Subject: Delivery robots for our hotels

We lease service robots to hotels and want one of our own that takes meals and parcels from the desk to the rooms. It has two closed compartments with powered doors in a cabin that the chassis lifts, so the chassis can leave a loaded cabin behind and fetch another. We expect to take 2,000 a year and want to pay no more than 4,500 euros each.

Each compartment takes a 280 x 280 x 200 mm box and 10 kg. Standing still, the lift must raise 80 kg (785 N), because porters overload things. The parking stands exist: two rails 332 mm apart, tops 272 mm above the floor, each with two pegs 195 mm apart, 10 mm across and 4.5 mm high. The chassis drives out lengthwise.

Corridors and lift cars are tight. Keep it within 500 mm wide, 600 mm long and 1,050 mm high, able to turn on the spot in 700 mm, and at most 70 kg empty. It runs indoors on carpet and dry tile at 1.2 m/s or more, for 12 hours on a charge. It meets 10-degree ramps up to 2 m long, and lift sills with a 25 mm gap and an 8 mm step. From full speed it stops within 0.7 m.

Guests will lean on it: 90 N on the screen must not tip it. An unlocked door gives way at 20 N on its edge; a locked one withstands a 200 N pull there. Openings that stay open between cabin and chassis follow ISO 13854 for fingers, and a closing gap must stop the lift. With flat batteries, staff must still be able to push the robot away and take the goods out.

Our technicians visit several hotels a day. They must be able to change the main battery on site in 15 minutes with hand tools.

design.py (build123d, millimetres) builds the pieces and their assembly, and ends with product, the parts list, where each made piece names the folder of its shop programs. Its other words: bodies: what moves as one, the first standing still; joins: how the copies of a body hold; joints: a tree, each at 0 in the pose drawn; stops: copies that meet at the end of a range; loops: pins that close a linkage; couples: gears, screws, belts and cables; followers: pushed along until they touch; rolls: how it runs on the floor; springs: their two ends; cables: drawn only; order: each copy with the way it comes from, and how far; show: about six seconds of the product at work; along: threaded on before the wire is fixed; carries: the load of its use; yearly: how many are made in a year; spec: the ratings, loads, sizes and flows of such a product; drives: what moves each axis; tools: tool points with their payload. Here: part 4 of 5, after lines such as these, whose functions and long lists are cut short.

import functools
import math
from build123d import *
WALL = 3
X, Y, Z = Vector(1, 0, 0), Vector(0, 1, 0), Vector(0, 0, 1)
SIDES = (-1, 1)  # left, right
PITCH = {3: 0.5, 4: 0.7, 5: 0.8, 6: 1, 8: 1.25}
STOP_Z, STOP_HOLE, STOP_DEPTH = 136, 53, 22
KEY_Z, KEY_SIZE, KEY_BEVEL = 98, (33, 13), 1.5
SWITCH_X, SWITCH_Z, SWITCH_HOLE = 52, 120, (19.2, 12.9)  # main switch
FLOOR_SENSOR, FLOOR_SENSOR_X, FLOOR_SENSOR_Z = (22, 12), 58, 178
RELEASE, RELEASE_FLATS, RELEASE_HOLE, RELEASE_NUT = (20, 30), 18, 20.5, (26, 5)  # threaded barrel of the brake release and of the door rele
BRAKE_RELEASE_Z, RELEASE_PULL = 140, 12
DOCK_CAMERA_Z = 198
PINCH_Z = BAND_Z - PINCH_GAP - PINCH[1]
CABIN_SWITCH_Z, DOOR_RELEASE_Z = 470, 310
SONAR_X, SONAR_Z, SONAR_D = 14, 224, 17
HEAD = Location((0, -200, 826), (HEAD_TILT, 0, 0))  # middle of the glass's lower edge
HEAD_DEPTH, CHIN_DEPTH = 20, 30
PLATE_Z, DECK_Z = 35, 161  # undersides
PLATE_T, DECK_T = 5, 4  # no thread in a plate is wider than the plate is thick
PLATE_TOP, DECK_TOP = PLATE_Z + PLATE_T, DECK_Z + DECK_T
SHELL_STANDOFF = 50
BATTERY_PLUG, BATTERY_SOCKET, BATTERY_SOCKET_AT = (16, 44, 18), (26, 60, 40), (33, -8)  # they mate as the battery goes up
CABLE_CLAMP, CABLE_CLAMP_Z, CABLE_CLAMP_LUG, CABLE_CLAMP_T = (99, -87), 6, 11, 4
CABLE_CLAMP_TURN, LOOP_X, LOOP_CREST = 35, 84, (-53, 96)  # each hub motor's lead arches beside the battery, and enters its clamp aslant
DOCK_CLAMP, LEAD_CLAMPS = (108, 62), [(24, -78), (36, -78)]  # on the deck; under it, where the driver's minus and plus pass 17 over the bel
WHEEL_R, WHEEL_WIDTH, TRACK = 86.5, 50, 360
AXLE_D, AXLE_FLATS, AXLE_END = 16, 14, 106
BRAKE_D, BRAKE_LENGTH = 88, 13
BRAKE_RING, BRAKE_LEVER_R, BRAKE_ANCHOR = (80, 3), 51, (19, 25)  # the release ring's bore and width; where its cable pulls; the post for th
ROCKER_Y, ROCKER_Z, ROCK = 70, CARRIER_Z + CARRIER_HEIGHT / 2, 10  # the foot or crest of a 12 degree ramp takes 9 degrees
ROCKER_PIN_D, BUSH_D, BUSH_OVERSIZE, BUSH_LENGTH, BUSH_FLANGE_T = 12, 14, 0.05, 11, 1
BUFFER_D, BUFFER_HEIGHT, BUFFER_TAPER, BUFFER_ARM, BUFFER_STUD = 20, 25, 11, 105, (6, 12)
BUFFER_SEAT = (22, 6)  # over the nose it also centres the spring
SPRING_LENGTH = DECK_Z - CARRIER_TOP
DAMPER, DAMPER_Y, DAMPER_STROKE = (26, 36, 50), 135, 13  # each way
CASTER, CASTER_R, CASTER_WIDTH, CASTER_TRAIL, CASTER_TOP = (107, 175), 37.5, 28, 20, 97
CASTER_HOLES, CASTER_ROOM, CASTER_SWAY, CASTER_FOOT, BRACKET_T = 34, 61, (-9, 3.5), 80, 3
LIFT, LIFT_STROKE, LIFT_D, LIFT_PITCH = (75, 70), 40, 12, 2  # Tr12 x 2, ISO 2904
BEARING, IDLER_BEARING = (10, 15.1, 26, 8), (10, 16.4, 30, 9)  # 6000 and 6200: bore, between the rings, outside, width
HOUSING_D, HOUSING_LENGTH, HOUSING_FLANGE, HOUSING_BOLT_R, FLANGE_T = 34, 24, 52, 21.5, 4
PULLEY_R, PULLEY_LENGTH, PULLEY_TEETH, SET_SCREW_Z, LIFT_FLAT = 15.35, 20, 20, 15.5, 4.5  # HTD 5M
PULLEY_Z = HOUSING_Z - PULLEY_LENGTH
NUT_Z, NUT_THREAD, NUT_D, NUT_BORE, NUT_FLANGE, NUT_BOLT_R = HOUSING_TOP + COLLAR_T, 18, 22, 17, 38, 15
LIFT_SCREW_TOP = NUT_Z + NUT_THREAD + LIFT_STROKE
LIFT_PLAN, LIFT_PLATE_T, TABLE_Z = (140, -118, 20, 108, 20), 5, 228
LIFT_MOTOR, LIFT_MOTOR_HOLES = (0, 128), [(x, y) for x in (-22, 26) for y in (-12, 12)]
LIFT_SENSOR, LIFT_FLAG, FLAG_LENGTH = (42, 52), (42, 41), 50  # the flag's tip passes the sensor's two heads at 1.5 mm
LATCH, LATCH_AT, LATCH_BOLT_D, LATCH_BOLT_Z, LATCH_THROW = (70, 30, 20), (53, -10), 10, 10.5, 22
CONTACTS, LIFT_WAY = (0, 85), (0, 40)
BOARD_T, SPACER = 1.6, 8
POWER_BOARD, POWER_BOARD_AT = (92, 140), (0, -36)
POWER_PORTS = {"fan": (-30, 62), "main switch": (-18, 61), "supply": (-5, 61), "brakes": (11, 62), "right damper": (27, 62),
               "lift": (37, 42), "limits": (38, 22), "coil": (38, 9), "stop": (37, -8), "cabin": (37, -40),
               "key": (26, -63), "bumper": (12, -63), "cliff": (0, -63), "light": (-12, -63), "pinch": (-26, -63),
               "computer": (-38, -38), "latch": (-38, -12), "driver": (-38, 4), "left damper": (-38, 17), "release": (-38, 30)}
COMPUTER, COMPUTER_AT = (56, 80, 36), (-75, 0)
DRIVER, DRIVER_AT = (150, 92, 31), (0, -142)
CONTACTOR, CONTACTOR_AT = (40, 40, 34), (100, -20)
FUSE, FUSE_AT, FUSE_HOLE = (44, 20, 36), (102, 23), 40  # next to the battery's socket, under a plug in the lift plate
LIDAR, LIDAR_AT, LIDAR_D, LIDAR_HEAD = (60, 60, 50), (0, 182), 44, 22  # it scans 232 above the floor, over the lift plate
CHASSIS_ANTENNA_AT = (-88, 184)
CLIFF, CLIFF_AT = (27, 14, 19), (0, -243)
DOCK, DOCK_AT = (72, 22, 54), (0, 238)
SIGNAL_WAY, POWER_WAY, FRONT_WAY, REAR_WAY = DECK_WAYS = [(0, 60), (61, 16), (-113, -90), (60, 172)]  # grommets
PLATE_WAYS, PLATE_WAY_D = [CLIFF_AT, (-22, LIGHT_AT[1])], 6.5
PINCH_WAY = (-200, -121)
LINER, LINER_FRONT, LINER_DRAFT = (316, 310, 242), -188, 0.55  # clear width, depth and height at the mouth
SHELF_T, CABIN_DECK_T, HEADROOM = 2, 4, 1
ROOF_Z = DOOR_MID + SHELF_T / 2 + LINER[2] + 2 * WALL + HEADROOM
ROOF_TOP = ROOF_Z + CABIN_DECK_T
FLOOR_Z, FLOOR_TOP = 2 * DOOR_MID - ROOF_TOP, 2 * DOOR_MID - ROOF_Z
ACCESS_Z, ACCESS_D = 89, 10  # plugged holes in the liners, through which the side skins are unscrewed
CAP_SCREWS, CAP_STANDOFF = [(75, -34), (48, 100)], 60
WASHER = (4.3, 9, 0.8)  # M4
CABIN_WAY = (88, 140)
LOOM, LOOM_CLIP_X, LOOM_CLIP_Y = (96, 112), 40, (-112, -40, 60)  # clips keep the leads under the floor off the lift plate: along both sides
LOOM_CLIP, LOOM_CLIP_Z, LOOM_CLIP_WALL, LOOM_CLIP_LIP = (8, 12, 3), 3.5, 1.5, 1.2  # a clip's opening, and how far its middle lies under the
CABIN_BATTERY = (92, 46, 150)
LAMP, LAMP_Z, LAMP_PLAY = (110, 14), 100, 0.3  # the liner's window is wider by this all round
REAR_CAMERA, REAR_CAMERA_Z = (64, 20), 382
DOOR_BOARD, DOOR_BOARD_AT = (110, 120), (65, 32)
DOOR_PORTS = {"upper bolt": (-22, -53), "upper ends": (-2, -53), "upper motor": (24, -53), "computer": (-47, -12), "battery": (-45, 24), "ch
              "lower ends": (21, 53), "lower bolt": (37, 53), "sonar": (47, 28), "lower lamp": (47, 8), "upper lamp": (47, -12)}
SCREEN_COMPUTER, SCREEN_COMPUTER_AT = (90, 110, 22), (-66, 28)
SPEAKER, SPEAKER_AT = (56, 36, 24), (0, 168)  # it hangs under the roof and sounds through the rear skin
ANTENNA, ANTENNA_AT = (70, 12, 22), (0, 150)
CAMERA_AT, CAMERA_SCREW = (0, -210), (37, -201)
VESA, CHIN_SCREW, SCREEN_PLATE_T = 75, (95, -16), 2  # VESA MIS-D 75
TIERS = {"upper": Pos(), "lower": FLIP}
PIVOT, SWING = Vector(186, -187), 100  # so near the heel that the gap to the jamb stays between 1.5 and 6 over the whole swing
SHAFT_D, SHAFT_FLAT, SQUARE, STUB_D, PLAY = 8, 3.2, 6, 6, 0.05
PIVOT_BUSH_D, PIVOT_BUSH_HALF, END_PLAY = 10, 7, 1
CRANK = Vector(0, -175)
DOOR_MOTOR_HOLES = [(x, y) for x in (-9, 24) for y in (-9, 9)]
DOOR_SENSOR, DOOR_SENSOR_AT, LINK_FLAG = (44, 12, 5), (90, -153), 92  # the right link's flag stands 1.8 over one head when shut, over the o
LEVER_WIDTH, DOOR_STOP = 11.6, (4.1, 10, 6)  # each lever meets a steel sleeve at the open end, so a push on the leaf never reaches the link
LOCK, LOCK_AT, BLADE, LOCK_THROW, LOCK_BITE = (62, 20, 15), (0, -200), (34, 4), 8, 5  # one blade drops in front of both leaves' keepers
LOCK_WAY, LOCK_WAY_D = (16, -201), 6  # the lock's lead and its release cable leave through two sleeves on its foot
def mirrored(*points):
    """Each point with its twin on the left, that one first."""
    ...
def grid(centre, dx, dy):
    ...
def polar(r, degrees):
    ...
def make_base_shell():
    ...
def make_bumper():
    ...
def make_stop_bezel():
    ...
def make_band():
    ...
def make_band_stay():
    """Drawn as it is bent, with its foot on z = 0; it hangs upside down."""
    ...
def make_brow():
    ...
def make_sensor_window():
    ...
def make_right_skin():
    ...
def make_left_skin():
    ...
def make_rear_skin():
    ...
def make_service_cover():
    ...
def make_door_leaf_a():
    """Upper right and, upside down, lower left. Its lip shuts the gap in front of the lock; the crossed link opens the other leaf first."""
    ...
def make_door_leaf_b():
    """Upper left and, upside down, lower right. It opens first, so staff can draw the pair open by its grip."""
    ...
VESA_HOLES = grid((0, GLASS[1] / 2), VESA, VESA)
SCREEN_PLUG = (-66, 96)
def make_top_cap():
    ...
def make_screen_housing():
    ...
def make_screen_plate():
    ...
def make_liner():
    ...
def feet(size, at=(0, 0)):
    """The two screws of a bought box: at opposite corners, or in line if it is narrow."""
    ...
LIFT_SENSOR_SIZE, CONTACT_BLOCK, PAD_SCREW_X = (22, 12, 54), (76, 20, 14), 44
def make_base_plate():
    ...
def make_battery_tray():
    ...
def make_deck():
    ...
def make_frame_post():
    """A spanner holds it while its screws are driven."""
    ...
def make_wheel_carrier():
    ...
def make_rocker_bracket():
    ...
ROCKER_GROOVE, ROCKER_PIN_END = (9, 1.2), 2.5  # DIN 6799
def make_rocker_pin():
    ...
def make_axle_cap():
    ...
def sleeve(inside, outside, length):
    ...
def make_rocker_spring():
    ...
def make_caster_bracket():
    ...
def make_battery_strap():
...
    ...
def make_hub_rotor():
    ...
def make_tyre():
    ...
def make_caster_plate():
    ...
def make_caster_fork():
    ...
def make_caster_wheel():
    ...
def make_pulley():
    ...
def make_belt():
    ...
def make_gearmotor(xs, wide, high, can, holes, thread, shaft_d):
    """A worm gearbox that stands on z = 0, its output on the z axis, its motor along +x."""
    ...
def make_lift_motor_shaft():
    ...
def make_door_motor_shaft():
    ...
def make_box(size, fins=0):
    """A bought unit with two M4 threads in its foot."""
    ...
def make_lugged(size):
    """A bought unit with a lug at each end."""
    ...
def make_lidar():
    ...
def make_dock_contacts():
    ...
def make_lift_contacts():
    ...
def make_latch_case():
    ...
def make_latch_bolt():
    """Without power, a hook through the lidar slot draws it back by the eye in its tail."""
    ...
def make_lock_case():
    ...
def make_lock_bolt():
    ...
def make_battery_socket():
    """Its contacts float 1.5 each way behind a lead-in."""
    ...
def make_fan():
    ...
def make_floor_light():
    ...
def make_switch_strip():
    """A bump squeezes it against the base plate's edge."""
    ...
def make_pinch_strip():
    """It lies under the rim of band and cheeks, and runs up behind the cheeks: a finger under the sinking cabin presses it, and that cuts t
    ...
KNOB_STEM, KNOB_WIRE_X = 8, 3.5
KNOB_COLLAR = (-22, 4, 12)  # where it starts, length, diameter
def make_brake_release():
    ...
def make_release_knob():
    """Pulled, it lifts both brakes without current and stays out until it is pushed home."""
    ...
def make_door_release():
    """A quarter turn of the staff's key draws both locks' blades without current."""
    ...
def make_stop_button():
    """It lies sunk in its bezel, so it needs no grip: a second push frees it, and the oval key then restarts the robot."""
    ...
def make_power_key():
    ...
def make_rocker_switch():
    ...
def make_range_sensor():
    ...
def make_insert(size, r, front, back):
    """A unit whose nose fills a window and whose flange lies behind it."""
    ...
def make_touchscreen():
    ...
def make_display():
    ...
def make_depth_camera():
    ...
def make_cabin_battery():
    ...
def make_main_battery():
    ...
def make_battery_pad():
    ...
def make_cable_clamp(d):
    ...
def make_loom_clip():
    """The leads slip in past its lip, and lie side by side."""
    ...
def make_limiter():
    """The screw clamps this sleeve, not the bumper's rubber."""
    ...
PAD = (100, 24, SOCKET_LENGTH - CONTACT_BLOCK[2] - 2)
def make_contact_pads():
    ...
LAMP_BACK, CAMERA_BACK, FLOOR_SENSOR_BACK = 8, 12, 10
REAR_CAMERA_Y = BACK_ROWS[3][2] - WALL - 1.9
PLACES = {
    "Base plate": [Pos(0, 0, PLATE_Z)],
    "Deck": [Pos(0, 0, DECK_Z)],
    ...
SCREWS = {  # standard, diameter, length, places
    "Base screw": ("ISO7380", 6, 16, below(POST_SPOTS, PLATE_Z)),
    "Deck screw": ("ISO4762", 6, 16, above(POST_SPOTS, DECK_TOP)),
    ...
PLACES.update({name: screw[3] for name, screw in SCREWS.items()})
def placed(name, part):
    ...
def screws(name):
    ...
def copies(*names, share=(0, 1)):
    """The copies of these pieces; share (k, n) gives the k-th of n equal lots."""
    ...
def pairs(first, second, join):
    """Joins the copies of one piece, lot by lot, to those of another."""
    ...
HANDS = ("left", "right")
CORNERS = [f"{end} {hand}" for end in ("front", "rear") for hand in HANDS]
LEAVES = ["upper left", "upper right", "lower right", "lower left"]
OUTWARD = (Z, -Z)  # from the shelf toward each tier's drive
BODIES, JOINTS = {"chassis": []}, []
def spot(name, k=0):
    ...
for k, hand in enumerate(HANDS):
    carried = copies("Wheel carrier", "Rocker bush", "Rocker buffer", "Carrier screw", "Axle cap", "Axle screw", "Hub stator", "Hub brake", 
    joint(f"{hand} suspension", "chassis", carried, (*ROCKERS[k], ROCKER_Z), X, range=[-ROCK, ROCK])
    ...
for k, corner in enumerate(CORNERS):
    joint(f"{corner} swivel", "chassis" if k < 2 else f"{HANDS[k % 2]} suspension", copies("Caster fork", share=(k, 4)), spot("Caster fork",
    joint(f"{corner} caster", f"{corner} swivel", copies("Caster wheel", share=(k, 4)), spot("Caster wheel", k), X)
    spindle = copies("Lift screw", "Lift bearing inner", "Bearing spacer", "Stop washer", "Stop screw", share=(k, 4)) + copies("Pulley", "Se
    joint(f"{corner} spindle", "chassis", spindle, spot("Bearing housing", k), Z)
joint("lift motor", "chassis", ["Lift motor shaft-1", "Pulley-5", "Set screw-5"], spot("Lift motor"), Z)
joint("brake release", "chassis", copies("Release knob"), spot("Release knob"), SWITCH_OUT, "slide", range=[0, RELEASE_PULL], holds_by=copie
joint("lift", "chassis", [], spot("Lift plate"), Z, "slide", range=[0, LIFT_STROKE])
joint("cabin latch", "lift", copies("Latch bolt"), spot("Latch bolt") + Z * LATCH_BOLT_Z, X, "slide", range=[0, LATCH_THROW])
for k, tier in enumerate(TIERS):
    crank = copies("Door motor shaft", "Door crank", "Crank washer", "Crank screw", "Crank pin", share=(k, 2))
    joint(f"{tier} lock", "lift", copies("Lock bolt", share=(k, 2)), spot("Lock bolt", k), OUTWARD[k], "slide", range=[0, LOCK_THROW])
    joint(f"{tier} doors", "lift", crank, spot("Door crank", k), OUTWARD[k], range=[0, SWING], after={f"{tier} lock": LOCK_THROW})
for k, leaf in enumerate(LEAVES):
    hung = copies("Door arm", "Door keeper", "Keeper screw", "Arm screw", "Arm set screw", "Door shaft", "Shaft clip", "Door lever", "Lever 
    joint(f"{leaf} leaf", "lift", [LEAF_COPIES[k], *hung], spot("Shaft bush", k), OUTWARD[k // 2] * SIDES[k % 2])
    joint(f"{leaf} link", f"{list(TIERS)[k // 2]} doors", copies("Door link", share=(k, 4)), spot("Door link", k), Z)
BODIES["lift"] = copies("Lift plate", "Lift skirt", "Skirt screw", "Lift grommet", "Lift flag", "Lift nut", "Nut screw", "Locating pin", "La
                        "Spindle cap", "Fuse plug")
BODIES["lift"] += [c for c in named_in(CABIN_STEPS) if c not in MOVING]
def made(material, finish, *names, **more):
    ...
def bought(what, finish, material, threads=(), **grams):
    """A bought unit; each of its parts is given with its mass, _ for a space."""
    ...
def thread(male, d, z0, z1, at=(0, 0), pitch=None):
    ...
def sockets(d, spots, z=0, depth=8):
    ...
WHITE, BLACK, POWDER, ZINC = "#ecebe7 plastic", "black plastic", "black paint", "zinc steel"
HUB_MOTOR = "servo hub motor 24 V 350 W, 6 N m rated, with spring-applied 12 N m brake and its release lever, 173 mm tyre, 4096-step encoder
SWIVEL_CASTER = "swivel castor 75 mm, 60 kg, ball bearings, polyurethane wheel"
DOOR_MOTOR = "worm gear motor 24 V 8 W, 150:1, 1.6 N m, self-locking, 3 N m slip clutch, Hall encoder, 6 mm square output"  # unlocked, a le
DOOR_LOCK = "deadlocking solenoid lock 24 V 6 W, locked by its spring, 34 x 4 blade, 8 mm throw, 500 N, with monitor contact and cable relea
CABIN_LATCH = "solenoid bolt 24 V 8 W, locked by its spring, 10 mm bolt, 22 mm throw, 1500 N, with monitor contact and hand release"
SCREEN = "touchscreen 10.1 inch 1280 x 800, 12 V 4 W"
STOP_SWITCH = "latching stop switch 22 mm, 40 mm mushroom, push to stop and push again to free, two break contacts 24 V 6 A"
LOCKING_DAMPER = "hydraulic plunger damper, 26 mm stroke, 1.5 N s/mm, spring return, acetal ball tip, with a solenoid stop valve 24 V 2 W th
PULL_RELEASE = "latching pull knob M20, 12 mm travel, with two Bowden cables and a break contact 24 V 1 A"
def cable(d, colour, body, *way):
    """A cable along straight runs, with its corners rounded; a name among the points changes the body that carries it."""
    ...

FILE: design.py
def drop(at, z0, z1, dx=0, dy=0):
    """An upright run, a little off the middle of its grommet."""
    return [(at[0] + dx, at[1] + dy, z) for z in (z0, z1)]


def to_power(port, z, dx=0):
    x, y = POWER_PORTS[port]
    return drop(POWER_BOARD_AT, z, DECK_TOP + SPACER + BOARD_T, x + dx, y)


def to_doors(port, z, dy=0):
    x, y = DOOR_PORTS[port]
    return drop(DOOR_BOARD_AT, z, ROOF_TOP + SPACER + BOARD_T, x, y + dy)


def through_clamp(s):
    """The straight run of a hub motor's lead, from the foot of its loop through the clamp."""
    way = polar(1, CABLE_CLAMP_TURN - 90)
    ends = [Vector(CABLE_CLAMP) + way * along for along in ((LOOP_X - CABLE_CLAMP[0]) / way.X, 36)]
    return [(s * p.X, p.Y, CLAMPED_Z) for p in ends]


def through_clips(s, out, past=16):
    """A lead's run under the cabin's floor, so far outside the middle of the clips; the left run goes on across."""
    x, y = s * (LOOM[0] + out), LOOM[1] + out
    rest = [(x, y), (LOOM_CLIP_X + past, y)] if s < 0 else [(x, LOOM_CLIP_Y[-1] + past)]
    return [(*p, FLOOR_Z - LOOM_CLIP_Z) for p in [(x, LOOM_CLIP_Y[0] - past), *rest]]


def back_of(name, depth, k=0):
    """The middle of the back of a unit that sits in a wall."""
    return (PLACES[name][k] * Pos(0, 0, -depth)).position


FUSE_FRONT, FUSE_BACK = (FUSE_AT[1] + s * FUSE[1] / 2 for s in SIDES)
FUSE_SIDE, CONTACTOR_TOP = FUSE_AT[0] - FUSE[0] / 2, DECK_TOP + CONTACTOR[2]
SOCKET_LEFT, SOCKET_RIGHT = (BATTERY_SOCKET_AT[0] + s * BATTERY_SOCKET[0] / 2 for s in SIDES)
SOCKET_FRONT, LEAD_Z = BATTERY_SOCKET_AT[1] - BATTERY_SOCKET[1] / 2, DECK_Z - CABLE_CLAMP_Z
MINUS_X, PLUS_X = (x for x, _ in LEAD_CLAMPS)
DRIVER_BACK, DRIVER_MID = DRIVER_AT[1] + DRIVER[1] / 2, DECK_Z - 15
COMPUTER_FRONT, COMPUTER_BACK = (COMPUTER_AT[1] + s * COMPUTER[1] / 2 for s in SIDES)
BRAKE_X, CLAMPED_Z = (TRACK - WHEEL_WIDTH) / 2 - BRAKE_LENGTH, PLATE_TOP + CABLE_CLAMP_Z
SCREEN_COMPUTER_FRONT, SCREEN_COMPUTER_BACK = (SCREEN_COMPUTER_AT[1] + s * SCREEN_COMPUTER[1] / 2 for s in SIDES)
SWITCH_TABS, CABIN_TABS = (back_of(name, 17.1) for name in ("Main switch", "Cabin switch"))
KNOB_BACK, KEY_BACK = (back_of(name, RELEASE[1]) for name in ("Brake release", "Door release"))
KNOB_END = back_of("Release knob", -KNOB_COLLAR[0])
LEVER_X, LEVER_TOP = TRACK / 2 + BRAKE_MID, WHEEL_R + BRAKE_LEVER_R
LEFT_WAY = mirrored(CABIN_WAY)[0]
FLOOR_SOCKETS = [back_of("Floor sensor", FLOOR_SENSOR_BACK, k) for k in range(2)]
SCREEN_SOCKET = (HEAD * Pos(*SCREEN_PLUG, SCREEN_PLATE_T - HEAD_DEPTH)).position
LAMP_SOCKETS = [spot("Compartment lamp", k) + (40, LAMP_BACK, 0) for k in range(2)]

CABLES = {
    "battery to fuse": cable(5, "red", "chassis", (SOCKET_RIGHT, 18, 144), *drop(POWER_WAY, 144, 183, 3.5, 2), (FUSE_SIDE, 18, 183)),
    "fuse to contactor": cable(5, "red", "chassis", (108, FUSE_FRONT, 183), (108, CONTACTOR_AT[1] + CONTACTOR[1] / 2, 183)),
    "contactor to driver": cable(5, "red", "chassis", (92, -24, CONTACTOR_TOP), (92, -24, 215), *drop(POWER_WAY, 215, 144, -1, -6), (55, -34, 148),
                                 (PLUS_X, -56, LEAD_Z), (PLUS_X, DRIVER_BACK, LEAD_Z)),
    "driver to battery minus": cable(5, "black", "chassis", (MINUS_X, DRIVER_BACK, LEAD_Z), (MINUS_X, SOCKET_FRONT, LEAD_Z)),
    "fuse to board": cable(3, "red", "chassis", (FUSE_SIDE, 19, 195), (55, 19, 195), (36, 19, 204), *to_power("supply", 204, -2)),
    "battery minus to board": cable(3, "black", "chassis", (SOCKET_LEFT, 10, 140), (-1, 10, 140), *drop(SIGNAL_WAY, 140, 198, -1, -6), *to_power("supply", 198, 2)),
    "dock to fuse": cable(6, "black", "chassis", (28, DOCK_AT[1] - DOCK[1] / 2, 84), (28, 200, 84), *drop(REAR_WAY, 125, 186), (99.5, 160, 186), (99.5, 118, 171),
                          *[(DOCK_CLAMP[0], y, DECK_TOP + CABLE_CLAMP_Z) for y in (84, FUSE_BACK)]),
    "fuse to charging poles": cable(5, "black", "chassis", (FUSE_SIDE, 26, 190), *drop(POWER_WAY, 190, 134, 0, 7), (SOCKET_RIGHT, 17, 134)),
    **{f"{hand} hub motor": cable(6, "black", f"{hand} suspension", (s * AXLE_END, 0, WHEEL_R), (s * LOOP_X, 0, WHEEL_R), "chassis", (s * LOOP_X, *LOOP_CREST),
                                  *through_clamp(s), (s * 92, -106, DRIVER_MID), (s * DRIVER[0] / 2, -106, DRIVER_MID)) for s, hand in zip(SIDES, HANDS)},
    **{f"{hand} brake": cable(3, "grey", f"{hand} suspension", (s * BRAKE_X, 12, 117), (s * 116, 12, 117), "chassis", (s * 100, 24, 152), *drop(SIGNAL_WAY, 152, 198, 4 + 2 * s, -3 * s), *to_power("brakes", 198, 2 * s))
       for s, hand in zip(SIDES, HANDS)},
    **{f"{hand} brake release": cable(4, "black", f"{hand} brake lever", (s * LEVER_X, 4.5, LEVER_TOP), f"{hand} suspension", (s * LEVER_X, 45, LEVER_TOP), "chassis", (s * 137, 85, 147),
                                      (s * 137, 204, 147), (s * KNOB_WIRE_X, 204, 138.5), "brake release", KNOB_END + X * s * KNOB_WIRE_X) for s, hand in zip(SIDES, HANDS)},
    **{f"{hand} damper": cable(2.5, "black", "chassis", (s * 122, DAMPER_Y - DAMPER[1] / 2, 171), (s * 120, 92, 171), (s * 110, 56, 208), *to_power(f"{hand} damper", 208)) for s, hand in zip(SIDES, HANDS)},
    "CAN": cable(3, "grey", "chassis", (-DRIVER[0] / 2, -116, 150), (-106, -116, 150), *drop(FRONT_WAY, 150, 184, 6, 3), (-97, COMPUTER_FRONT, 184)),
    "driver logic": cable(2.5, "red", "chassis", (-DRIVER[0] / 2, -122, 144), (-124, -122, 144), *drop(FRONT_WAY, 144, 205, -7, 3), (-85, -40, 205), *to_power("driver", 205)),
    "docking camera": cable(3, "grey", "chassis", back_of("Docking camera", 6) - X * (REAR_CAMERA[0] / 2 + 3), *drop((-60, -131), DOCK_CAMERA_Z, 170), (-60, -108, 170), (-52, -75, 184), (-52, COMPUTER_FRONT, 184)),
    "chassis antenna": cable(2, "black", "chassis", (-104, CHASSIS_ANTENNA_AT[1] - ANTENNA[1] / 2, 172), (-102.5, 160, 172), (-102.5, 95, 172), (-102.5, 70, 184), (-97, COMPUTER_BACK, 184)),
    "lidar": cable(4, "grey", "chassis", (-LIDAR[0] / 2, 165, 178), (-53, 165, 178), (-53, 125, 172), (-53, 96, 172), (-53, 70, 184), (-53, COMPUTER_BACK, 184)),
    "navigation computer": cable(4, "black", "chassis", (-56, COMPUTER_FRONT, 194), (-56, -54, 194), *to_power("computer", 194)),
    "lift motor": cable(4, "black", "chassis", (20, 110, 171), (20, 92, 171), (20, 44, 210), *to_power("lift", 210)),
    "lift limits": cable(3, "grey", "chassis", (50, 46, 204), (50, 5, 204), *to_power("limits", 204)),
    "contactor coil": cable(3, "black", "chassis", (CONTACTOR_AT[0] - CONTACTOR[0] / 2, -27, 192), *to_power("coil", 192)),
    "fan": cable(2, "black", "chassis", (-60, 142, 167), (-48, 142, 167), (-48, 96, 167), (-38, 50, 192), *to_power("fan", 192)),
    "main switch": cable(4, "red", "chassis", SWITCH_TABS, (-SWITCH_X, 221, SWITCH_Z), (-37, 222, 172), (-37, 150, 172), (-43, 120, 172), (-43, 96, 172), (-22, 64, 202), *to_power("main switch", 202)),
    "brake release contact": cable(2, "grey", "chassis", KNOB_BACK + (-RELEASE[0] / 2, 4, 0), *drop((-32, 226), BRAKE_RELEASE_Z, 174), (-32, 80, 174), (-44, 45, 198), *to_power("release", 198)),
    "floor sensors, link": cable(2, "grey", "chassis", *(back + (-s * (FLOOR_SENSOR[0] / 2 + 3), 4, 0) for s, back in zip(SIDES, FLOOR_SOCKETS))),
    "floor sensors": cable(2.5, "grey", "chassis", FLOOR_SOCKETS[0],
                           *[(-FLOOR_SENSOR_X, y, z) for y, z in ((220, FLOOR_SENSOR_Z), (195, 190), (170, 190), (125, 172), (96, 172), (70, 184), (COMPUTER_BACK, 184))]),
    "stop button": cable(3, "yellow", "chassis", (11, -208, STOP_Z), *drop((56, -208), STOP_Z, 167), (56, -110, 167), (54, -78, 198), (52, -62, 198), *to_power("stop", 198)),
    "power key": cable(2, "grey", "chassis", (22, -247, KEY_Z), (42, -244, KEY_Z), (48, -222, 167), (50, -106, 167), (50, -102, 190), *to_power("key", 190)),
    "pinch strip": cable(3, "yellow", "chassis", *drop(PINCH_WAY, PINCH_Z, 156), (-176, -118, 156), (-154, -111, 169), (-122, -109, 170), (-96, -104, 190), *to_power("pinch", 190)),
    "bumper strip": cable(2, "yellow", "chassis", (20, -254, 44), (20, -212, 44), (20, -212, 119), (-108, -195, 119), *drop(FRONT_WAY, 119, 202, -4, -5), (-95, -110, 202), *to_power("bumper", 202)),
    "cliff sensor": cable(2.5, "grey", "chassis", *drop(PLATE_WAYS[0], PLATE_Z, 66), (-40, -218, 113), (-103, -200, 113), *drop(FRONT_WAY, 113, 198, -1, -2), (-92, -106, 198), *to_power("cliff", 198)),
    "floor light": cable(2, "black", "chassis", *drop(PLATE_WAYS[1], PLATE_Z, 70), (-60, -222, 108), (-96, -205, 108), *drop(FRONT_WAY, 108, 194, 3, -5), (-92, -102, 194), *to_power("light", 194)),
    "lift contacts": cable(5, "black", "lift", (4, CONTACTS[1] - CONTACT_BLOCK[1] / 2, 236), *drop(LIFT_WAY, 236, 198, 4), "chassis", *to_power("cabin", 213)),
    "cabin latch": cable(3.5, "black", "lift", (26, LATCH_AT[1] + LATCH[1] / 2, 237), (26, 24, 237), *drop(LIFT_WAY, 237, 208, -4, -4), (-30, 10, 196), "chassis", *to_power("latch", 211)),
    "contact pads": cable(5, "black", "lift", (PAD[0] / 2, 90, 247), (60, 92, 246), (76, 108, 235), *drop(CABIN_WAY, 235, 798, -6, -2), (41, 122, 798), *to_doors("chassis", 798)),
    "cabin battery to switch": cable(3, "red", "lift", (CABIN_BATTERY[0] / 2, 138, 525), *drop((66, 138), 525, CABIN_SWITCH_Z), (2, 138, CABIN_SWITCH_Z), CABIN_TABS + X * 2),
    "cabin switch to board": cable(3, "red", "lift", CABIN_TABS - X * 2, (-2, 146, CABIN_SWITCH_Z), *drop(LEFT_WAY, CABIN_SWITCH_Z, 802, 2, 5), *to_doors("battery", 802, 3)),
    "cabin battery minus and charger": cable(4, "black", "lift", (-CABIN_BATTERY[0] / 2, 138, 630), *drop(LEFT_WAY, 630, 796, 3, -2), *to_doors("battery", 796, -2)),
    "screen computer": cable(4, "black", "lift", (-35, 20, ROOF_TOP + SCREEN_COMPUTER[2]), (-35, 20, 796), *to_doors("computer", 796)),
    "upper door motor": cable(3, "black", "lift", (75, CRANK.Y, 790), (89, CRANK.Y, 790), *to_doors("upper motor", 790)),
    "upper door ends": cable(2.5, "grey", "lift", (90, -147, 760.5), (90, -125, 760.5), (63, -70, 786), *to_doors("upper ends", 786)),
    "upper lock": cable(2, "black", "lift", *drop(LOCK_WAY, ROOF_Z, 774), (50, -199, 774), (50, -150, 774), (43, -110, 786), *to_doors("upper bolt", 786)),
    "lower door motor": cable(3, "black", "lift", (-75, CRANK.Y, 218), (-98, CRANK.Y, 218), (-98, -148, 218), *through_clips(-1, 2.5), (68, 150, 243),
                              *drop(CABIN_WAY, 242, 791, 0, 1), *to_doors("lower motor", 791)),
    "lower door ends": cable(2.5, "grey", "lift", (-90, -147, 247.5), (-90, -140, 247.5), *through_clips(-1, -0.5), *drop(CABIN_WAY, 242, 786, -1, -7), *to_doors("lower ends", 786)),
    "lower lock": cable(2, "black", "lift", *drop(mirrored(LOCK_WAY)[0], FLOOR_TOP, 236), (-50, -199, 234), (-50, -150, 234), *through_clips(-1, -3), (78, 117, 246),
                        *drop(CABIN_WAY, 242, 786, 3, -6), *to_doors("lower bolt", 786)),
    "upper door release": cable(3, "black", "lift", *drop(mirrored(LOCK_WAY)[0], ROOF_Z, 771), (-50, -199, 771), (-50, -150, 774), (-128, -60, 774), (-128, 110, 774),
                                *drop(LEFT_WAY, 774, DOOR_RELEASE_Z, -4, 5), (-4, 145, DOOR_RELEASE_Z), KEY_BACK - X * 4),
    "lower door release": cable(3, "black", "lift", *drop(LOCK_WAY, FLOOR_TOP, 236), (44, -199, 235), (44, -170, 234), *through_clips(1, -1.5), (92, 100, 247.5), (104, 128, 247.5),
                                *drop(CABIN_WAY, 244, DOOR_RELEASE_Z, 4, 6), (4, 146, DOOR_RELEASE_Z), KEY_BACK + X * 4),
    "range sensors, link": cable(2, "grey", "lift", (SONAR_D / 2 - SONAR_X, -203, SONAR_Z), (SONAR_X - SONAR_D / 2, -203, SONAR_Z)),
    "range sensors": cable(2.5, "grey", "lift", (SONAR_X + SONAR_D / 2, -203, SONAR_Z), (100, -203, SONAR_Z), *through_clips(1, 1.5),
                           *drop(CABIN_WAY, 238, 790, 7, -2), *to_doors("sonar", 790)),
    "upper lamp": cable(2.5, "grey", "lift", LAMP_SOCKETS[0], LAMP_SOCKETS[0] + Y * 16, *drop(CABIN_WAY, LAMP_SOCKETS[0].Z, 798, 2, 7), *to_doors("upper lamp", 798)),
    "lower lamp": cable(2.5, "grey", "lift", LAMP_SOCKETS[1], LAMP_SOCKETS[1] + Y * 16, *drop(CABIN_WAY, LAMP_SOCKETS[1].Z, 794, 6, 3), *to_doors("lower lamp", 794)),
    "touchscreen": cable(5, "black", "lift", SCREEN_SOCKET, (SCREEN_SOCKET.X, SCREEN_SOCKET.Y, 768), (SCREEN_SOCKET.X, SCREEN_COMPUTER_FRONT, 768)),
    "depth camera": cable(3, "grey", "lift", (-27, CAMERA_AT[1] + 5, 775), (-27, -130, 777), (-35, -60, 770), (-35, SCREEN_COMPUTER_FRONT, 770)),
    "rear camera": cable(3, "grey", "lift", (0, REAR_CAMERA_Y - CAMERA_BACK, REAR_CAMERA_Z), (0, 143, REAR_CAMERA_Z), *drop(LEFT_WAY, REAR_CAMERA_Z, 772, -4), (-92, SCREEN_COMPUTER_BACK, 772)),
    "speaker": cable(2, "black", "lift", (-20, SPEAKER_AT[1] - SPEAKER[1] / 2, 744), (-20, 133, 744), *drop(LEFT_WAY, 744, 768, 1, -7), (-82, SCREEN_COMPUTER_BACK, 768)),
    "antenna": cable(2, "black", "lift", (-ANTENNA[0] / 2, ANTENNA_AT[1], 770), (-62, ANTENNA_AT[1], 770), (-62, SCREEN_COMPUTER_BACK, 770)),
}

if __name__ == "__main__":
    assembly = Compound(children=[
        *placed("Base plate", make_base_plate()),  # Base plate
        *placed("Deck", make_deck()),  # Deck
        *placed("Frame post", make_frame_post()),  # Frame post
        *placed("Rocker bracket", make_rocker_bracket()),  # Rocker bracket
        *placed("Rocker pin", make_rocker_pin()),  # Rocker pin
        *placed("Wheel carrier", make_wheel_carrier()),  # Wheel carrier
        *placed("Axle cap", make_axle_cap()),  # Axle cap
        *placed("Rocker spring", make_rocker_spring()),  # Rocker spring
        *placed("Caster bracket", make_caster_bracket()),  # Caster bracket
        *placed("Battery strap", make_battery_strap()),  # Battery strap
        *placed("Battery tray", make_battery_tray()),  # Battery tray
        *placed("Bumper", make_bumper()),  # Bumper
        *placed("Base shell", make_base_shell()),  # Base shell
        *placed("Stop bezel", make_stop_bezel()),  # Stop bezel
        *placed("Bearing housing", make_bearing_housing()),  # Bearing housing
        *placed("Lift screw", make_lift_screw()),  # Lift screw
        *placed("Lift nut", make_lift_nut()),  # Lift nut
        *placed("Idler stud", make_idler_stud()),  # Idler stud
        *placed("Lift plate", make_lift_plate()),  # Lift plate
        *placed("Lift skirt", make_lift_skirt()),  # Lift skirt
        *placed("Locating pin", make_locating_pin()),  # Locating pin
        *placed("Power board", make_power_board()),  # Power board
        *placed("Cabin floor", make_cabin_floor()),  # Cabin floor
        *placed("Cabin roof", make_cabin_roof()),  # Cabin roof
        *placed("Shelf", make_shelf()),  # Shelf
        *placed("Side post", make_side_post()),  # Side post
        *placed("Rear post", make_rear_post()),  # Rear post
        *placed("Locating socket", make_locating_socket()),  # Locating socket
        *placed("Striker", make_striker()),  # Striker
        *placed("Cabin glide", make_cabin_glide()),  # Cabin glide
        *placed("Liner", make_liner()),  # Liner
        *placed("Door seal", make_door_seal()),  # Door seal
        *placed("Pivot bush", make_pivot_bush()),  # Pivot bush
        *placed("Door leaf A", make_door_leaf_a()),  # Door leaf A
        *placed("Door leaf B", make_door_leaf_b()),  # Door leaf B
        *placed("Door arm", make_door_arm()),  # Door arm
        *placed("Door keeper", make_door_keeper()),  # Door keeper
        *placed("Door shaft", make_door_shaft()),  # Door shaft
        *placed("Door lever", make_door_lever()),  # Door lever
        *placed("Door link", make_door_link()),  # Door link
        *placed("Door crank", make_door_crank()),  # Door crank
        *placed("Door motor bracket", make_door_motor_bracket()),  # Door motor bracket
        *placed("Door board", make_door_board()),  # Door board
        *placed("Band", make_band()),  # Band
        *placed("Band stay", make_band_stay()),  # Band stay
        *placed("Brow", make_brow()),  # Brow
        *placed("Sensor window", make_sensor_window()),  # Sensor window
        *placed("Right skin", make_right_skin()),  # Right skin
        *placed("Left skin", make_left_skin()),  # Left skin
        *placed("Rear skin", make_rear_skin()),  # Rear skin
        *placed("Service cover", make_service_cover()),  # Service cover
        *placed("Top cap", make_top_cap()),  # Top cap
        *placed("Screen housing", make_screen_housing()),  # Screen housing
        *placed("Screen plate", make_screen_plate()),  # Screen plate
        *placed("Hub stator", make_hub_stator()),  # Hub stator
        *placed("Hub brake", make_hub_brake()),  # Hub brake
        *placed("Brake lever", make_brake_lever()),  # Brake lever
        *placed("Hub rotor", make_hub_rotor()),  # Hub rotor
        *placed("Tyre", make_tyre()),  # Tyre
        *placed("Damper case", make_damper_case()),  # Damper case
        *placed("Damper plunger", make_damper_plunger()),  # Damper plunger
        *placed("Caster plate", make_caster_plate()),  # Caster plate
        *placed("Caster fork", make_caster_fork()),  # Caster fork
        *placed("Caster wheel", make_caster_wheel()),  # Caster wheel
        *placed("Dock contacts", make_dock_contacts()),  # Dock contacts
        *placed("Floor light", make_floor_light()),  # Floor light
        *placed("Switch strip", make_switch_strip()),  # Switch strip
        *placed("Pinch strip", make_pinch_strip()),  # Pinch strip
        *placed("Bumper sleeve", make_limiter()),  # Bumper sleeve
        *placed("Battery pad", make_battery_pad()),  # Battery pad
        *placed("Cable clamp", make_cable_clamp(6)),  # Cable clamp
        *placed("Lead clamp", make_cable_clamp(5)),  # Lead clamp
        *placed("Loom clip", make_loom_clip()),  # Loom clip
        *placed("Liner plug", make_plug(ACCESS_D, WALL)),  # Liner plug
        *placed("Fuse plug", make_plug(FUSE_HOLE, LIFT_PLATE_T)),  # Fuse plug
        *placed("Spindle cap", make_spindle_cap()),  # Spindle cap
        *placed("Lift flag", make_standoff(4, FLAG_LENGTH, LIFT_PLATE_T)),  # Lift flag
        *placed("Tab washer", sleeve(*WASHER)),  # Tab washer
        *placed("Cap washer", sleeve(*WASHER)),  # Cap washer
        *placed("Door stop", sleeve(*DOOR_STOP)),  # Door stop
        *placed("Plate grommet", make_lead_bush()),  # Plate grommet
        *placed("Pulley", make_pulley()),  # Pulley
        *placed("Belt", make_belt()),  # Belt
        *placed("Lift motor shaft", make_lift_motor_shaft()),  # Lift motor shaft
        *placed("Lift contacts", make_lift_contacts()),  # Lift contacts
        *placed("Lidar", make_lidar()),  # Lidar
        *placed("Fan", make_fan()),  # Fan

        *placed("Stop button", make_stop_button()),  # Stop button
        *placed("Power key", make_power_key()),  # Power key
        *placed("Main switch", make_rocker_switch()),  # Main switch
        *placed("Cabin switch", make_rocker_switch()),  # Cabin switch
        *placed("Brake release", make_brake_release()),  # Brake release
        *placed("Release knob", make_release_knob()),  # Release knob
        *placed("Door release", make_door_release()),  # Door release
        *placed("Release nut", sleeve(RELEASE[0], *RELEASE_NUT)),  # Release nut
        *placed("Door motor shaft", make_door_motor_shaft()),  # Door motor shaft
        *placed("Range sensor", make_range_sensor()),  # Range sensor
        *placed("Depth camera", make_depth_camera()),  # Depth camera
        *placed("Cabin battery", make_cabin_battery()),  # Cabin battery
        *placed("Touchscreen", make_touchscreen()),  # Touchscreen
        *placed("Display", make_display()),  # Display
        *placed("Rocker bush", make_flanged_bush(ROCKER_PIN_D, BUSH_D + BUSH_OVERSIZE, 20, BUSH_LENGTH)),  # Rocker bush
        *placed("Rocker clip", make_clip(ROCKER_GROOVE[0], 18.5, 1.1)),  # Rocker clip
        *placed("Rocker buffer", make_stud_foot(BUFFER_D, BUFFER_HEIGHT, BUFFER_STUD, BUFFER_TAPER)),  # Rocker buffer
        *placed("Buffer seat", make_stud_foot(*BUFFER_SEAT, (4, DECK_T))),  # Buffer seat
        *placed("Main battery", make_main_battery()),  # Main battery
        *placed("Battery socket", make_battery_socket()),  # Battery socket
        *placed("Cliff sensor", make_box(CLIFF)),  # Cliff sensor
        *placed("Floor sensor", make_insert(FLOOR_SENSOR, 3, WALL, FLOOR_SENSOR_BACK)),  # Floor sensor
        *placed("Lift bearing inner", sleeve(*BEARING[:2], BEARING[3])),  # Lift bearing inner
        *placed("Lift bearing outer", sleeve(BEARING[1] + 0.6, *BEARING[2:])),  # Lift bearing outer
        *placed("Bearing spacer", sleeve(BEARING[0] + 0.2, 14, HOUSING_LENGTH - 2 * BEARING[3])),  # Bearing spacer
        *placed("Idler inner", sleeve(*IDLER_BEARING[:2], IDLER_BEARING[3])),  # Idler inner
        *placed("Idler outer", sleeve(IDLER_BEARING[1] + 0.6, *IDLER_BEARING[2:])),  # Idler outer
        *placed("Idler washer", sleeve(6.4, 12, 1.6)),  # Idler washer
        *placed("Stop washer", sleeve(5.3, 15, 1.2)),  # Stop washer
        *placed("Lift motor", make_gearmotor((-28, 32), 36, 35, 62, LIFT_MOTOR_HOLES, 4, BEARING[0])),  # Lift motor
        *placed("Latch case", make_latch_case()),  # Latch case
        *placed("Latch bolt", make_latch_bolt()),  # Latch bolt
        *placed("Lock case", make_lock_case()),  # Lock case
        *placed("Lock bolt", make_lock_bolt()),  # Lock bolt
        *placed("Navigation computer", make_box(COMPUTER, 8)),  # Navigation computer
        *placed("Wheel driver", make_box(DRIVER, 22)),  # Wheel driver
        *placed("Contactor", make_box(CONTACTOR)),  # Contactor
        *placed("Fuse holder", make_box(FUSE)),  # Fuse holder
        *placed("Lift sensor", make_box(LIFT_SENSOR_SIZE)),  # Lift sensor
        *placed("Deck grommet", make_grommet(DECK_T)),  # Deck grommet
        *placed("Lift grommet", make_grommet(LIFT_PLATE_T)),  # Lift grommet
        *placed("Cabin grommet", make_grommet(CABIN_DECK_T)),  # Cabin grommet
        *placed("Board standoff", make_standoff(3, SPACER, 3)),  # Board standoff
        *placed("Shell standoff", make_standoff(4, SHELL_STANDOFF, 4)),  # Shell standoff
        *placed("Cap standoff", make_standoff(4, CAP_STANDOFF, 4)),  # Cap standoff
        *placed("Stop button nut", sleeve(22, 29, 6)),  # Stop button nut
        *placed("Contact pads", make_contact_pads()),  # Contact pads
        *placed("Compartment lamp", make_insert(LAMP, 3, WALL, LAMP_BACK)),  # Compartment lamp
        *placed("Rear camera", make_insert(REAR_CAMERA, 4, WALL + 1, CAMERA_BACK)),  # Rear camera
        *placed("Docking camera", make_insert(REAR_CAMERA, 4, WALL + 1, CAMERA_BACK)),  # Docking camera
        *placed("Shaft bush", make_flanged_bush(SHAFT_D + 2 * PLAY, PIVOT_BUSH_D, 15, CABIN_DECK_T)),  # Shaft bush
        *placed("Shaft clip", make_clip(CLIP_GROOVE[0], 12, 0.7)),  # Shaft clip
        *placed("Lever washer", sleeve(4.3, 12, 1)),  # Lever washer
        *placed("Crank washer", sleeve(4.3, 12, 1)),  # Crank washer
        *placed("Lever pin", make_link_pin()),  # Lever pin
        *placed("Crank pin", make_link_pin()),  # Crank pin
        *placed("Door motor", make_gearmotor((-15, 31), 32, 25, 44, DOOR_MOTOR_HOLES, 3, SHAFT_D)),  # Door motor
        *placed("Door sensor", make_lugged(DOOR_SENSOR)),  # Door sensor
        *placed("Screen computer", make_lugged(SCREEN_COMPUTER)),  # Screen computer
        *placed("Speaker", make_lugged(SPEAKER)),  # Speaker
        *placed("Antenna", make_lugged(ANTENNA)),  # Antenna
        *placed("Chassis antenna", make_lugged(ANTENNA)),  # Chassis antenna
        *screws("Base screw"),  # Base screw
        *screws("Deck screw"),  # Deck screw
        *screws("Axle screw"),  # Axle screw
        *screws("Caster screw"),  # Caster screw
        *screws("Carrier screw"),  # Carrier screw
        *screws("Rocker screw"),  # Rocker screw
        *screws("Bracket screw"),  # Bracket screw
        *screws("Strap screw"),  # Strap screw
        *screws("Bumper screw"),  # Bumper screw
        *screws("Tray screw"),  # Tray screw
        *screws("Clamp screw"),  # Clamp screw
        *screws("Lead clamp screw"),  # Lead clamp screw
        *screws("Loom clip screw"),  # Loom clip screw
        *screws("Cliff screw"),  # Cliff screw
        *screws("Dock screw"),  # Dock screw
        *screws("Light screw"),  # Light screw
        *screws("Housing screw"),  # Housing screw
        *screws("Set screw"),  # Set screw
        *screws("Stop screw"),  # Stop screw
        *screws("Idler screw"),  # Idler screw
        *screws("Tension screw"),  # Tension screw
        *screws("Lift motor screw"),  # Lift motor screw
        *screws("Unit screw"),  # Unit screw
        *screws("Driver screw"),  # Driver screw
        *screws("Fan screw"),  # Fan screw
        *screws("Antenna screw"),  # Antenna screw
        *screws("Board screw"),  # Board screw
        *screws("Nut screw"),  # Nut screw
        *screws("Pin screw"),  # Pin screw
        *screws("Contact screw"),  # Contact screw
        *screws("Skirt screw"),  # Skirt screw
        *screws("Shell screw"),  # Shell screw
        *screws("Post screw"),  # Post screw
        *screws("Socket screw"),  # Socket screw
        *screws("Pad screw"),  # Pad screw
        *screws("Striker screw"),  # Striker screw
        *screws("Glide screw"),  # Glide screw
        *screws("Stay screw"),  # Stay screw
        *screws("Band screw"),  # Band screw
        *screws("Shelf screw"),  # Shelf screw
        *screws("Skin screw"),  # Skin screw
        *screws("Liner screw"),  # Liner screw
        *screws("Arm screw"),  # Arm screw
        *screws("Keeper screw"),  # Keeper screw
        *screws("Lock screw"),  # Lock screw
        *screws("Arm set screw"),  # Arm set screw
        *screws("Lever screw"),  # Lever screw
        *screws("Door stop screw"),  # Door stop screw
        *screws("Crank screw"),  # Crank screw
        *screws("Door motor screw"),  # Door motor screw
        *screws("Foot screw"),  # Foot screw
        *screws("Sensor screw"),  # Sensor screw
        *screws("Tab screw"),  # Tab screw
        *screws("Roof screw"),  # Roof screw
        *screws("Speaker screw"),  # Speaker screw
        *screws("Cap screw"),  # Cap screw
        *screws("Chin screw"),  # Chin screw
        *screws("Screen screw"),  # Screen screw
        *screws("Battery screw"),  # Battery screw
        *screws("Rear screw"),  # Rear screw
        *screws("Cover screw"),  # Cover screw
    ])

product = {
    "name": "Hotel delivery robot",
    "yearly": 2000,
    "pieces": {
        **made("PC-ABS V0", WHITE, "Base shell", "Stop bezel", "Band", "Brow", "Door leaf A", "Door leaf B", "Top cap", "Screen housing"),
        **made("ABS V0", WHITE, "Right skin", "Left skin", "Rear skin", "Service cover"),
        **made("ABS V0", "#55585c plastic", "Liner", "Lift skirt"),
        **made("rubber EPDM", "#4b4642 rubber", "Bumper"),
        **made("rubber EPDM", "black rubber", "Door seal"),
        **made("acrylic", "#1c1814 plastic", "Sensor window"),
        **made("zinc", "zinc", "Door arm"),
        **made("acetal (POM)", BLACK, "Locating socket", "Pivot bush", "Cabin glide"),
        **made("mild steel S235", POWDER, "Cabin floor", "Cabin roof", "Battery strap", "Battery tray"),
        **made("structural steel S355", POWDER, "Base plate", "Deck", "Caster bracket"),
        **made("structural steel S355", ZINC, "Shelf", "Striker", "Band stay", "Door lever", "Door link"),
        **made("mild steel S235", ZINC, "Rocker bracket", "Axle cap", "Door keeper", "Door crank", "Door motor bracket"),
        **made("aluminium 5052-H32", "aluminium", "Lift plate"),
        **made("aluminium 5052-H32", "#ecebe7 paint", "Screen plate"),
        **made("aluminium 6063-T6", "aluminium", "Side post", "Rear post"),
        **made("aluminium 6061-T6", "aluminium", "Wheel carrier", "Bearing housing"),
        **made("free-cutting steel 11SMnPb30", ZINC, "Frame post", "Idler stud", "Locating pin"),
        **made("stainless steel 303", "stainless steel", "Rocker pin"),
        **made("alloy steel 42CrMo4", ZINC, "Door shaft"),  # bright bar as sold, about 30 HRC
        **made("spring steel", ZINC, "Rocker spring"),
        **made("steel C45", "steel", "Lift screw", threads=[thread(True, LIFT_D, NUT_Z + RELIEF - PULLEY_Z, LIFT_SCREW_TOP - PULLEY_Z, pitch=LIFT_PITCH)]),
        **made("phosphor bronze", "bronze", "Lift nut", threads=[thread(False, LIFT_D, 0, NUT_THREAD, pitch=LIFT_PITCH)]),
        **made("FR4", "green plastic", "Power board", "Door board"),
        **bought(HUB_MOTOR, "aluminium", "steel", Hub_stator=1900, Hub_brake=560, Brake_lever=30, Hub_rotor=1350),
        **bought(HUB_MOTOR, "black rubber", "rubber", Tyre=500),
        **bought(SWIVEL_CASTER, ZINC, "steel", sockets(5, grid((0, 0), CASTER_HOLES, CASTER_HOLES), CASTER_TOP, -5), Caster_plate=110, Caster_fork=120),
        **bought(SWIVEL_CASTER, "#8d8d90 plastic", "polyurethane", Caster_wheel=150),
        **bought("flanged plain bearing bush 12 x 14 x 12, PTFE-lined bronze", "bronze", "bronze", Rocker_bush=5),
        **bought("conical rubber buffer 20 x 25 with an M6 x 12 steel stud", "black rubber", "rubber", [thread(True, BUFFER_STUD[0], 0, -BUFFER_STUD[1])], Rocker_buffer=12),
        **bought("nylon glide 22 x 6 with an M4 x 4 steel stud", BLACK, "PA6", [thread(True, 4, 0, -DECK_T)], Buffer_seat=3),
        **bought(LOCKING_DAMPER, "steel", "steel", sockets(4, feet(DAMPER)), Damper_case=190, Damper_plunger=55),
        **bought("ground spacer sleeve 10.2 x 14 x 8", "steel", "steel", Bearing_spacer=4.5),
        **bought("flanged polymer bush 8 x 10 x 5", BLACK, "acetal (POM)", Shaft_bush=1),
        **bought("LiFePO4 battery pack 25.6 V 24 Ah with protection board (BMS), thermistor and blind-mate plug", "#2456a6 plastic", "ABS", Main_battery=5200),
        **bought("floating blind-mate battery socket, two 50 A poles and two 10 A charging poles", BLACK, "PBT-GF30", sockets(4, feet(BATTERY_SOCKET)), Battery_socket=80),
        **bought("Li-ion battery pack 25.2 V 6 Ah with charger, protection board (BMS) and thermistor", "#2456a6 plastic", "ABS", Cabin_battery=950),
        **bought("charging contact block, two poles, 30 V 10 A, with blocking diode and 10 A fuse", BLACK, "PA6", sockets(4, feet(DOCK)), Dock_contacts=120),
        **bought("infrared cliff sensor 5 V 0.1 W", "#8d8d90 plastic", "ABS", sockets(4, feet(CLIFF)), Cliff_sensor=12),
        **bought("multi-zone time-of-flight cliff sensor, 60 degree field aimed 35 degrees down, 2 m, 5 V 0.3 W", BLACK, "ABS", Floor_sensor=8),
        **bought("blue LED light bar 24 V 2 W", "#2038ff plastic", "PC", Floor_light=15),
        **bought("safety edge switch strip, break contact 24 V", "black rubber", "rubber", Switch_strip=190),
        **bought("ribbon safety switch 14 x 4, make contact 24 V, four-wire lead", "#ecebe7 rubber", "rubber", Pinch_strip=45),
        **bought("self-adhesive EPDM foam strip 30 x 3", "black rubber", "foam", Battery_pad=3),
        **bought("flanged compression limiter M5, 8 x 4", ZINC, "steel", Bumper_sleeve=2),
        **bought("cable clamp for a 6 mm cable, M4", BLACK, "PA6", Cable_clamp=2),
        **bought("cable clamp for a 5 mm cable, M4", BLACK, "PA6", Lead_clamp=2),
        **bought("side-entry cable clip, 8 x 3 opening, M4", BLACK, "PA6", Loom_clip=1),
        **bought("domed push-in rubber cap for an 18 mm hole", "black rubber", "rubber", Spindle_cap=1.5),
        **bought("steel spacer sleeve 4.1 x 10 x 6", ZINC, "steel", Door_stop=3),
        **bought("push-in rubber grommet for a 6.5 mm hole", "black rubber", "rubber", Plate_grommet=0.3),
        **bought("rubber blanking grommet for a 10 mm hole", "#55585c rubber", "rubber", Liner_plug=0.4),
        **bought("rubber blanking grommet for a 40 mm hole in 5 mm sheet", "black rubber", "rubber", Fuse_plug=4),
        **bought("hexagon spacer M4 x 50, male and female", ZINC, "steel", [thread(True, 4, 0, -LIFT_PLATE_T)], Lift_flag=16),
        **bought("timing pulley HTD 5M, 20 teeth, bore 10", "aluminium", "aluminium",
                 [{"male": False, "d": 4, "pitch": PITCH[4], "from": [11, 0, SET_SCREW_Z], "to": [LIFT_FLAT, 0, SET_SCREW_Z]}], Pulley=28),
        **bought("timing belt HTD 765-5M, 9 wide", "black rubber", "rubber", Belt=30),
        **bought("worm gear motor 24 V 50 W, 20:1, 240 rpm, 1.3 N m, Hall encoder", "steel", "steel", sockets(4, LIFT_MOTOR_HOLES), Lift_motor=520, Lift_motor_shaft=45),
        **bought(DOOR_MOTOR, "steel", "steel", sockets(3, DOOR_MOTOR_HOLES), Door_motor=190),
        **bought(DOOR_MOTOR, "steel", "steel", sockets(4, [(0, 0)], 0.3, 8.7), Door_motor_shaft=12),
        **bought(CABIN_LATCH, ZINC, "steel", sockets(4, feet(LATCH)), Latch_case=190, Latch_bolt=70),
        **bought(DOOR_LOCK, ZINC, "steel", sockets(4, feet(LOCK)), Lock_case=90, Lock_bolt=15),
        **bought("spring contact block, six poles of which one makes last, 30 V 5 A", BLACK, "PA6", sockets(4, feet(CONTACT_BLOCK)), Lift_contacts=30),
        **bought("contact pad block, six poles, 30 V 5 A", BLACK, "PA6", Contact_pads=22),
        **bought("navigation computer with IMU, Wi-Fi and 4G, 24 V 14 W", "dark grey paint", "aluminium", sockets(4, feet(COMPUTER)), Navigation_computer=280),
        **bought("two-channel servo driver 24 V, 2 x 15 A, 30 A peak, CAN, with a logic supply of its own", POWDER, "aluminium", sockets(4, feet(DRIVER)), Wheel_driver=430),
        **bought("DC contactor 50 A, coil 24 V 2 W", BLACK, "PBT-GF30", sockets(4, feet(CONTACTOR)), Contactor=130),
        **bought("triple fuse holder with a 40 A, a 10 A and a 7.5 A blade fuse", BLACK, "PBT-GF30", sockets(4, feet(FUSE)), Fuse_holder=55),
        **bought("lidar 270 degrees 10 m, 24 V 3 W", BLACK, "aluminium", sockets(4, feet(LIDAR)), Lidar=250),
        **bought("twin inductive limit sensor 5 V, 3 mm range", BLACK, "PBT-GF30", sockets(4, feet(LIFT_SENSOR_SIZE)), Lift_sensor=20),
        **bought("flat twin inductive end sensor 5 V, 3 mm range", BLACK, "PBT-GF30", Door_sensor=6),
        **bought("fan 40 mm 24 V 1 W", BLACK, "PBT-GF30", Fan=15),
        **bought("rubber grommet for a 24 mm hole", "black rubber", "rubber", Deck_grommet=2),
        **bought("rubber grommet for a 24 mm hole in 4 mm sheet", "black rubber", "rubber", Cabin_grommet=2),
        **bought("rubber grommet for a 24 mm hole in 5 mm sheet", "black rubber", "rubber", Lift_grommet=2),
        **bought("hexagon spacer M3 x 8, male and female", "brass", "brass", [thread(True, 3, 0, -3), thread(False, 3, SPACER, SPACER - 6.5)], Board_standoff=2),
        **bought("hexagon spacer M4 x 50 with a 4 mm stud", ZINC, "steel", [thread(True, 4, 0, -4), *sockets(4, [(0, 0)], SHELL_STANDOFF, -8.5)], Shell_standoff=16),
        **bought("hexagon spacer M4 x 60, male and female", ZINC, "steel", [thread(True, 4, 0, -4), *sockets(4, [(0, 0)], CAP_STANDOFF, -8.5)], Cap_standoff=20),
        **bought(STOP_SWITCH, "#d0241c plastic", "PA6", [thread(True, 22, 0, -28, pitch=1)], Stop_button=45),
        **bought(STOP_SWITCH, BLACK, "PA6", [thread(False, 22, 0, 6, pitch=1)], Stop_button_nut=3),
        **bought("oval push switch 24 V 0.1 A", WHITE, "ABS", Power_key=10),
        **bought(PULL_RELEASE, BLACK, "PA6", [thread(True, RELEASE[0], 0, -RELEASE[1], pitch=1)], Brake_release=25, Release_knob=12),
        **bought("key-operated cable release M20, 8 mm travel, with two Bowden cables", "chrome", "zinc", [thread(True, RELEASE[0], 0, -RELEASE[1], pitch=1)], Door_release=55),
        **bought("panel nut M20 x 1", ZINC, "steel", [thread(False, RELEASE[0], 0, RELEASE_NUT[1], pitch=1)], Release_nut=8),
        **bought("ultrasonic range sensor 5 V 0.1 W", BLACK, "ABS", Range_sensor=8),
        **bought("depth camera 0.15 to 3 m, USB 5 V 1.5 W", BLACK, "aluminium", Depth_camera=40),
        **bought("obstacle and docking depth camera, USB 5 V 1.5 W", BLACK, "ABS", Rear_camera=35),
        **bought("wide-angle obstacle and docking depth camera, USB 5 V 1.5 W", BLACK, "ABS", Docking_camera=35),
        **bought("LED lamp with compartment camera 5 V 1 W", "white plastic", "PC", Compartment_lamp=25),
        **bought("screen computer with Wi-Fi and 4G, 24 V 4 W", "dark grey paint", "aluminium", Screen_computer=260),
        **bought("boxed speaker 4 ohm", BLACK, "ABS", Speaker=90),
        **bought("Wi-Fi and 4G antenna", BLACK, "ABS", Antenna=20),
        **bought("Wi-Fi and 4G antenna", BLACK, "ABS", Chassis_antenna=20),
        **bought(SCREEN, "#121212 plastic", "glass", sockets(4, VESA_HOLES, SCREEN_PLATE_T - HEAD_DEPTH), Touchscreen=380),
        **bought(SCREEN, "#a6c3de plastic", "glass", Display=140),
        **bought("shoulder screw 5 x 4, M4", "stainless steel", "stainless steel", [thread(True, 4, 0, -4)], Lever_pin=3),
        **bought("shoulder screw 5 x 4, M4", "stainless steel", "stainless steel", [thread(True, 4, 0, -4)], Crank_pin=3),
        **bought("large washer ISO 7093 M4", ZINC, "steel", Lever_washer=1, Crank_washer=1),
        **bought("large washer ISO 7093 M5", ZINC, "steel", Stop_washer=1.5),
        "Lift bearing inner": {"bought": "BEARING 6000"}, "Lift bearing outer": {"bought": "BEARING 6000"},
        "Idler inner": {"bought": "BEARING 6200"}, "Idler outer": {"bought": "BEARING 6200"},
        "Idler washer": {"bought": "ISO7089 M6"}, "Tab washer": {"bought": "ISO7089 M4"}, "Shaft clip": {"bought": "DIN6799 6"}, "Rocker clip": {"bought": "DIN6799 9"},
        "Main switch": {"bought": "SWITCH rocker"}, "Cabin switch": {"bought": "SWITCH rocker"},
        "Cap washer": {"bought": "NYLON M4"},  # it seals the screw's well
        **{name: {"bought": f"{standard} {'M' * (standard != 'TAPPING')}{d}x{length}"} for name, (standard, d, length, _) in SCREWS.items()},
    },
    "bodies": BODIES,
    "joins": [
        # Rocker and shaft bushes are sold oversize for an H7 bore; the shaft bushes are drawn at their fitted size
        *pairs("Rocker bush", "Wheel carrier", "press"), *pairs("Switch strip", "Bumper", "glue"),
        *pairs("Lift bearing outer", "Bearing housing", "press"), *pairs("Lift bearing inner", "Lift screw", "press"), *pairs("Idler inner", "Idler stud", "press"),
        *pairs("Stop bezel", "Base shell", "glue"), *pairs("Power key", "Base shell", "glue"), *pairs("Pinch strip", "Base shell", "glue"), *pairs("Floor sensor", "Base shell", "glue"),
        *pairs("Main switch", "Base shell", "snap"), *pairs("Cabin switch", "Rear skin", "snap"), *pairs("Docking camera", "Base shell", "glue"),
        *pairs("Spindle cap", "Lift plate", "press"), *pairs("Locating socket", "Lift plate", "rests"),
        *[[bush, deck, "press"] for k, deck in enumerate(copies("Cabin roof", "Cabin floor")) for bush in copies("Shaft bush", share=(k, 2))],
        *pairs("Pivot bush", "Shelf", "press"), *pairs("Door seal", "Shelf", "glue"), *pairs("Compartment lamp", "Liner", "glue"),
        *pairs("Range sensor", "Band", "glue"), *pairs("Sensor window", "Brow", "glue"), *pairs("Rear camera", "Rear skin", "glue"),
        *pairs("Touchscreen", "Screen housing", "glue"), *pairs("Battery pad", "Battery strap", "glue"), *pairs("Plate grommet", "Base plate", "press"),
    ],
    "joints": JOINTS,
    "stops": [
        {"joint": "lift", "at": 0, "between": ["Lift nut-1", "Lift screw-1"]},
        {"joint": "lift", "at": LIFT_STROKE, "between": ["Lift nut-1", "Stop washer-1"]},
        *[{"joint": f"{HANDS[k // 2]} suspension", "at": SIDES[k % 2] * ROCK, "between": copies("Rocker buffer", "Buffer seat", share=(k, 4))} for k in range(4)],
        *[{"joint": f"{hand} damper", "at": s * DAMPER_STROKE, "between": copies("Damper plunger", "Damper case", share=(k, 2))} for k, hand in enumerate(HANDS) for s in SIDES],
        *[{"joint": "brake release", "at": at, "between": copies("Release knob", "Brake release")} for at in (0, RELEASE_PULL)],
        *[{"joint": f"{list(TIERS)[k // 2]} doors", "at": SWING, "between": copies("Door lever", "Door stop", share=(k, 4))} for k in range(4)],
        *[{"joint": "cabin latch", "at": at, "between": ["Latch bolt-1", "Latch case-1"]} for at in (0, LATCH_THROW)],
        *[{"joint": f"{tier} lock", "at": at, "between": [f"Lock bolt-{k}", f"Lock case-{k}"]} for k, tier in enumerate(TIERS, 1) for at in (0, LOCK_THROW)],
    ],
    "loops": [{"between": [f"{leaf} link", f"{leaf} leaf"], "at": spot("Lever pin", k) + OUTWARD[k // 2] * 2, "axis": Z} for k, leaf in enumerate(LEAVES)],
    "couples": [
        *[{"follows": f"{corner} spindle", "drive": "lift", "ratio": -360 / LIFT_PITCH, "between": [f"Lift screw-{k}", f"Lift nut-{k}"]} for k, corner in enumerate(CORNERS, 1)],
        {"follows": "lift motor", "drive": "front left spindle", "between": ["Pulley-5", "Pulley-1"], "belt": "Belt-1"},
        *[{"follows": f"{hand} idler", "drive": "lift motor", "between": [f"Idler outer-{k}", "Pulley-5"], "belt": "Belt-1", "crossed": True} for k, hand in enumerate(HANDS, 1)],
        *[{"follows": f"{hand} brake lever", "drive": "brake release", "ratio": BRAKE_TURN / RELEASE_PULL, "cable": True} for hand in HANDS],
    ],
    "followers": [{"joint": f"{hand} damper", "between": copies("Damper plunger", "Wheel carrier", share=(k, 2)), "toward": -1} for k, hand in enumerate(HANDS)],
    "springs": [{"copy": f"Rocker spring-{k + 1}", "from": [f"{hand} suspension", spot("Rocker spring", k)], "to": ["chassis", spot("Rocker spring", k) + Z * SPRING_LENGTH]} for k, hand in enumerate(HANDS)],
    "rolls": {"along": [0, 1, 0], "wheels": [*[[f"{hand} wheel", f"Tyre-{k}"] for k, hand in enumerate(HANDS, 1)], *[[f"{corner} caster", f"Caster wheel-{k}"] for k, corner in enumerate(CORNERS, 1)]]},
    "drives": [
        # Laden, the wheels climb 9 degrees at their rated torque and a short 12 degree ramp on 7.1 N m; the brakes hold there without current.
        # The tyres carry 57% of the laden weight: on tile of friction 0.4 it stops from 1.4 m/s in 0.43 m. Ramps it takes at 0.4 m/s; on 12 degrees, 277 N of brake
        # stand against 163 N of weight, the tyres need a friction of 0.36, and at 0.6 it stops in 0.11 m.
        *[{"joint": f"{hand} wheel", "by": [f"Hub stator-{k}", f"Hub rotor-{k}"], "rated": 6, "peak": 18, "speed": 960, "brake": True} for k, hand in enumerate(HANDS, 1)],
        # Lift and doors have no brake of their own: the lift's threads and the doors' worms lock themselves
        {"joint": "lift", "by": ["Lift motor-1", "Lift motor shaft-1"], "rated": 1000, "peak": 1800, "speed": 8, "brake": True},  # 1.3 N m on a 2 mm lead at 25%
        *[{"joint": f"{tier} doors", "by": [f"Door motor-{k}", f"Door motor shaft-{k}"], "rated": 1.6, "peak": 3, "speed": 50, "brake": True} for k, tier in enumerate(TIERS, 1)],
        *[{"joint": f"{tier} lock", "by": [f"Lock case-{k}", f"Lock bolt-{k}"], "rated": 4, "peak": 8, "speed": 80} for k, tier in enumerate(TIERS, 1)],
        {"joint": "cabin latch", "by": ["Latch case-1", "Latch bolt-1"], "rated": 8, "peak": 15, "speed": 60},
    ],
    "tools": [{"on": f"Liner-{k + 1}", "at": spot("Liner", k) + (0, LINER[1] / 2, 2 - LINER[2] / 2), "payload_kg": 10} for k in range(2)],
    "carries": [{"on": [liner], "newtons": 100} for liner in copies("Liner")],
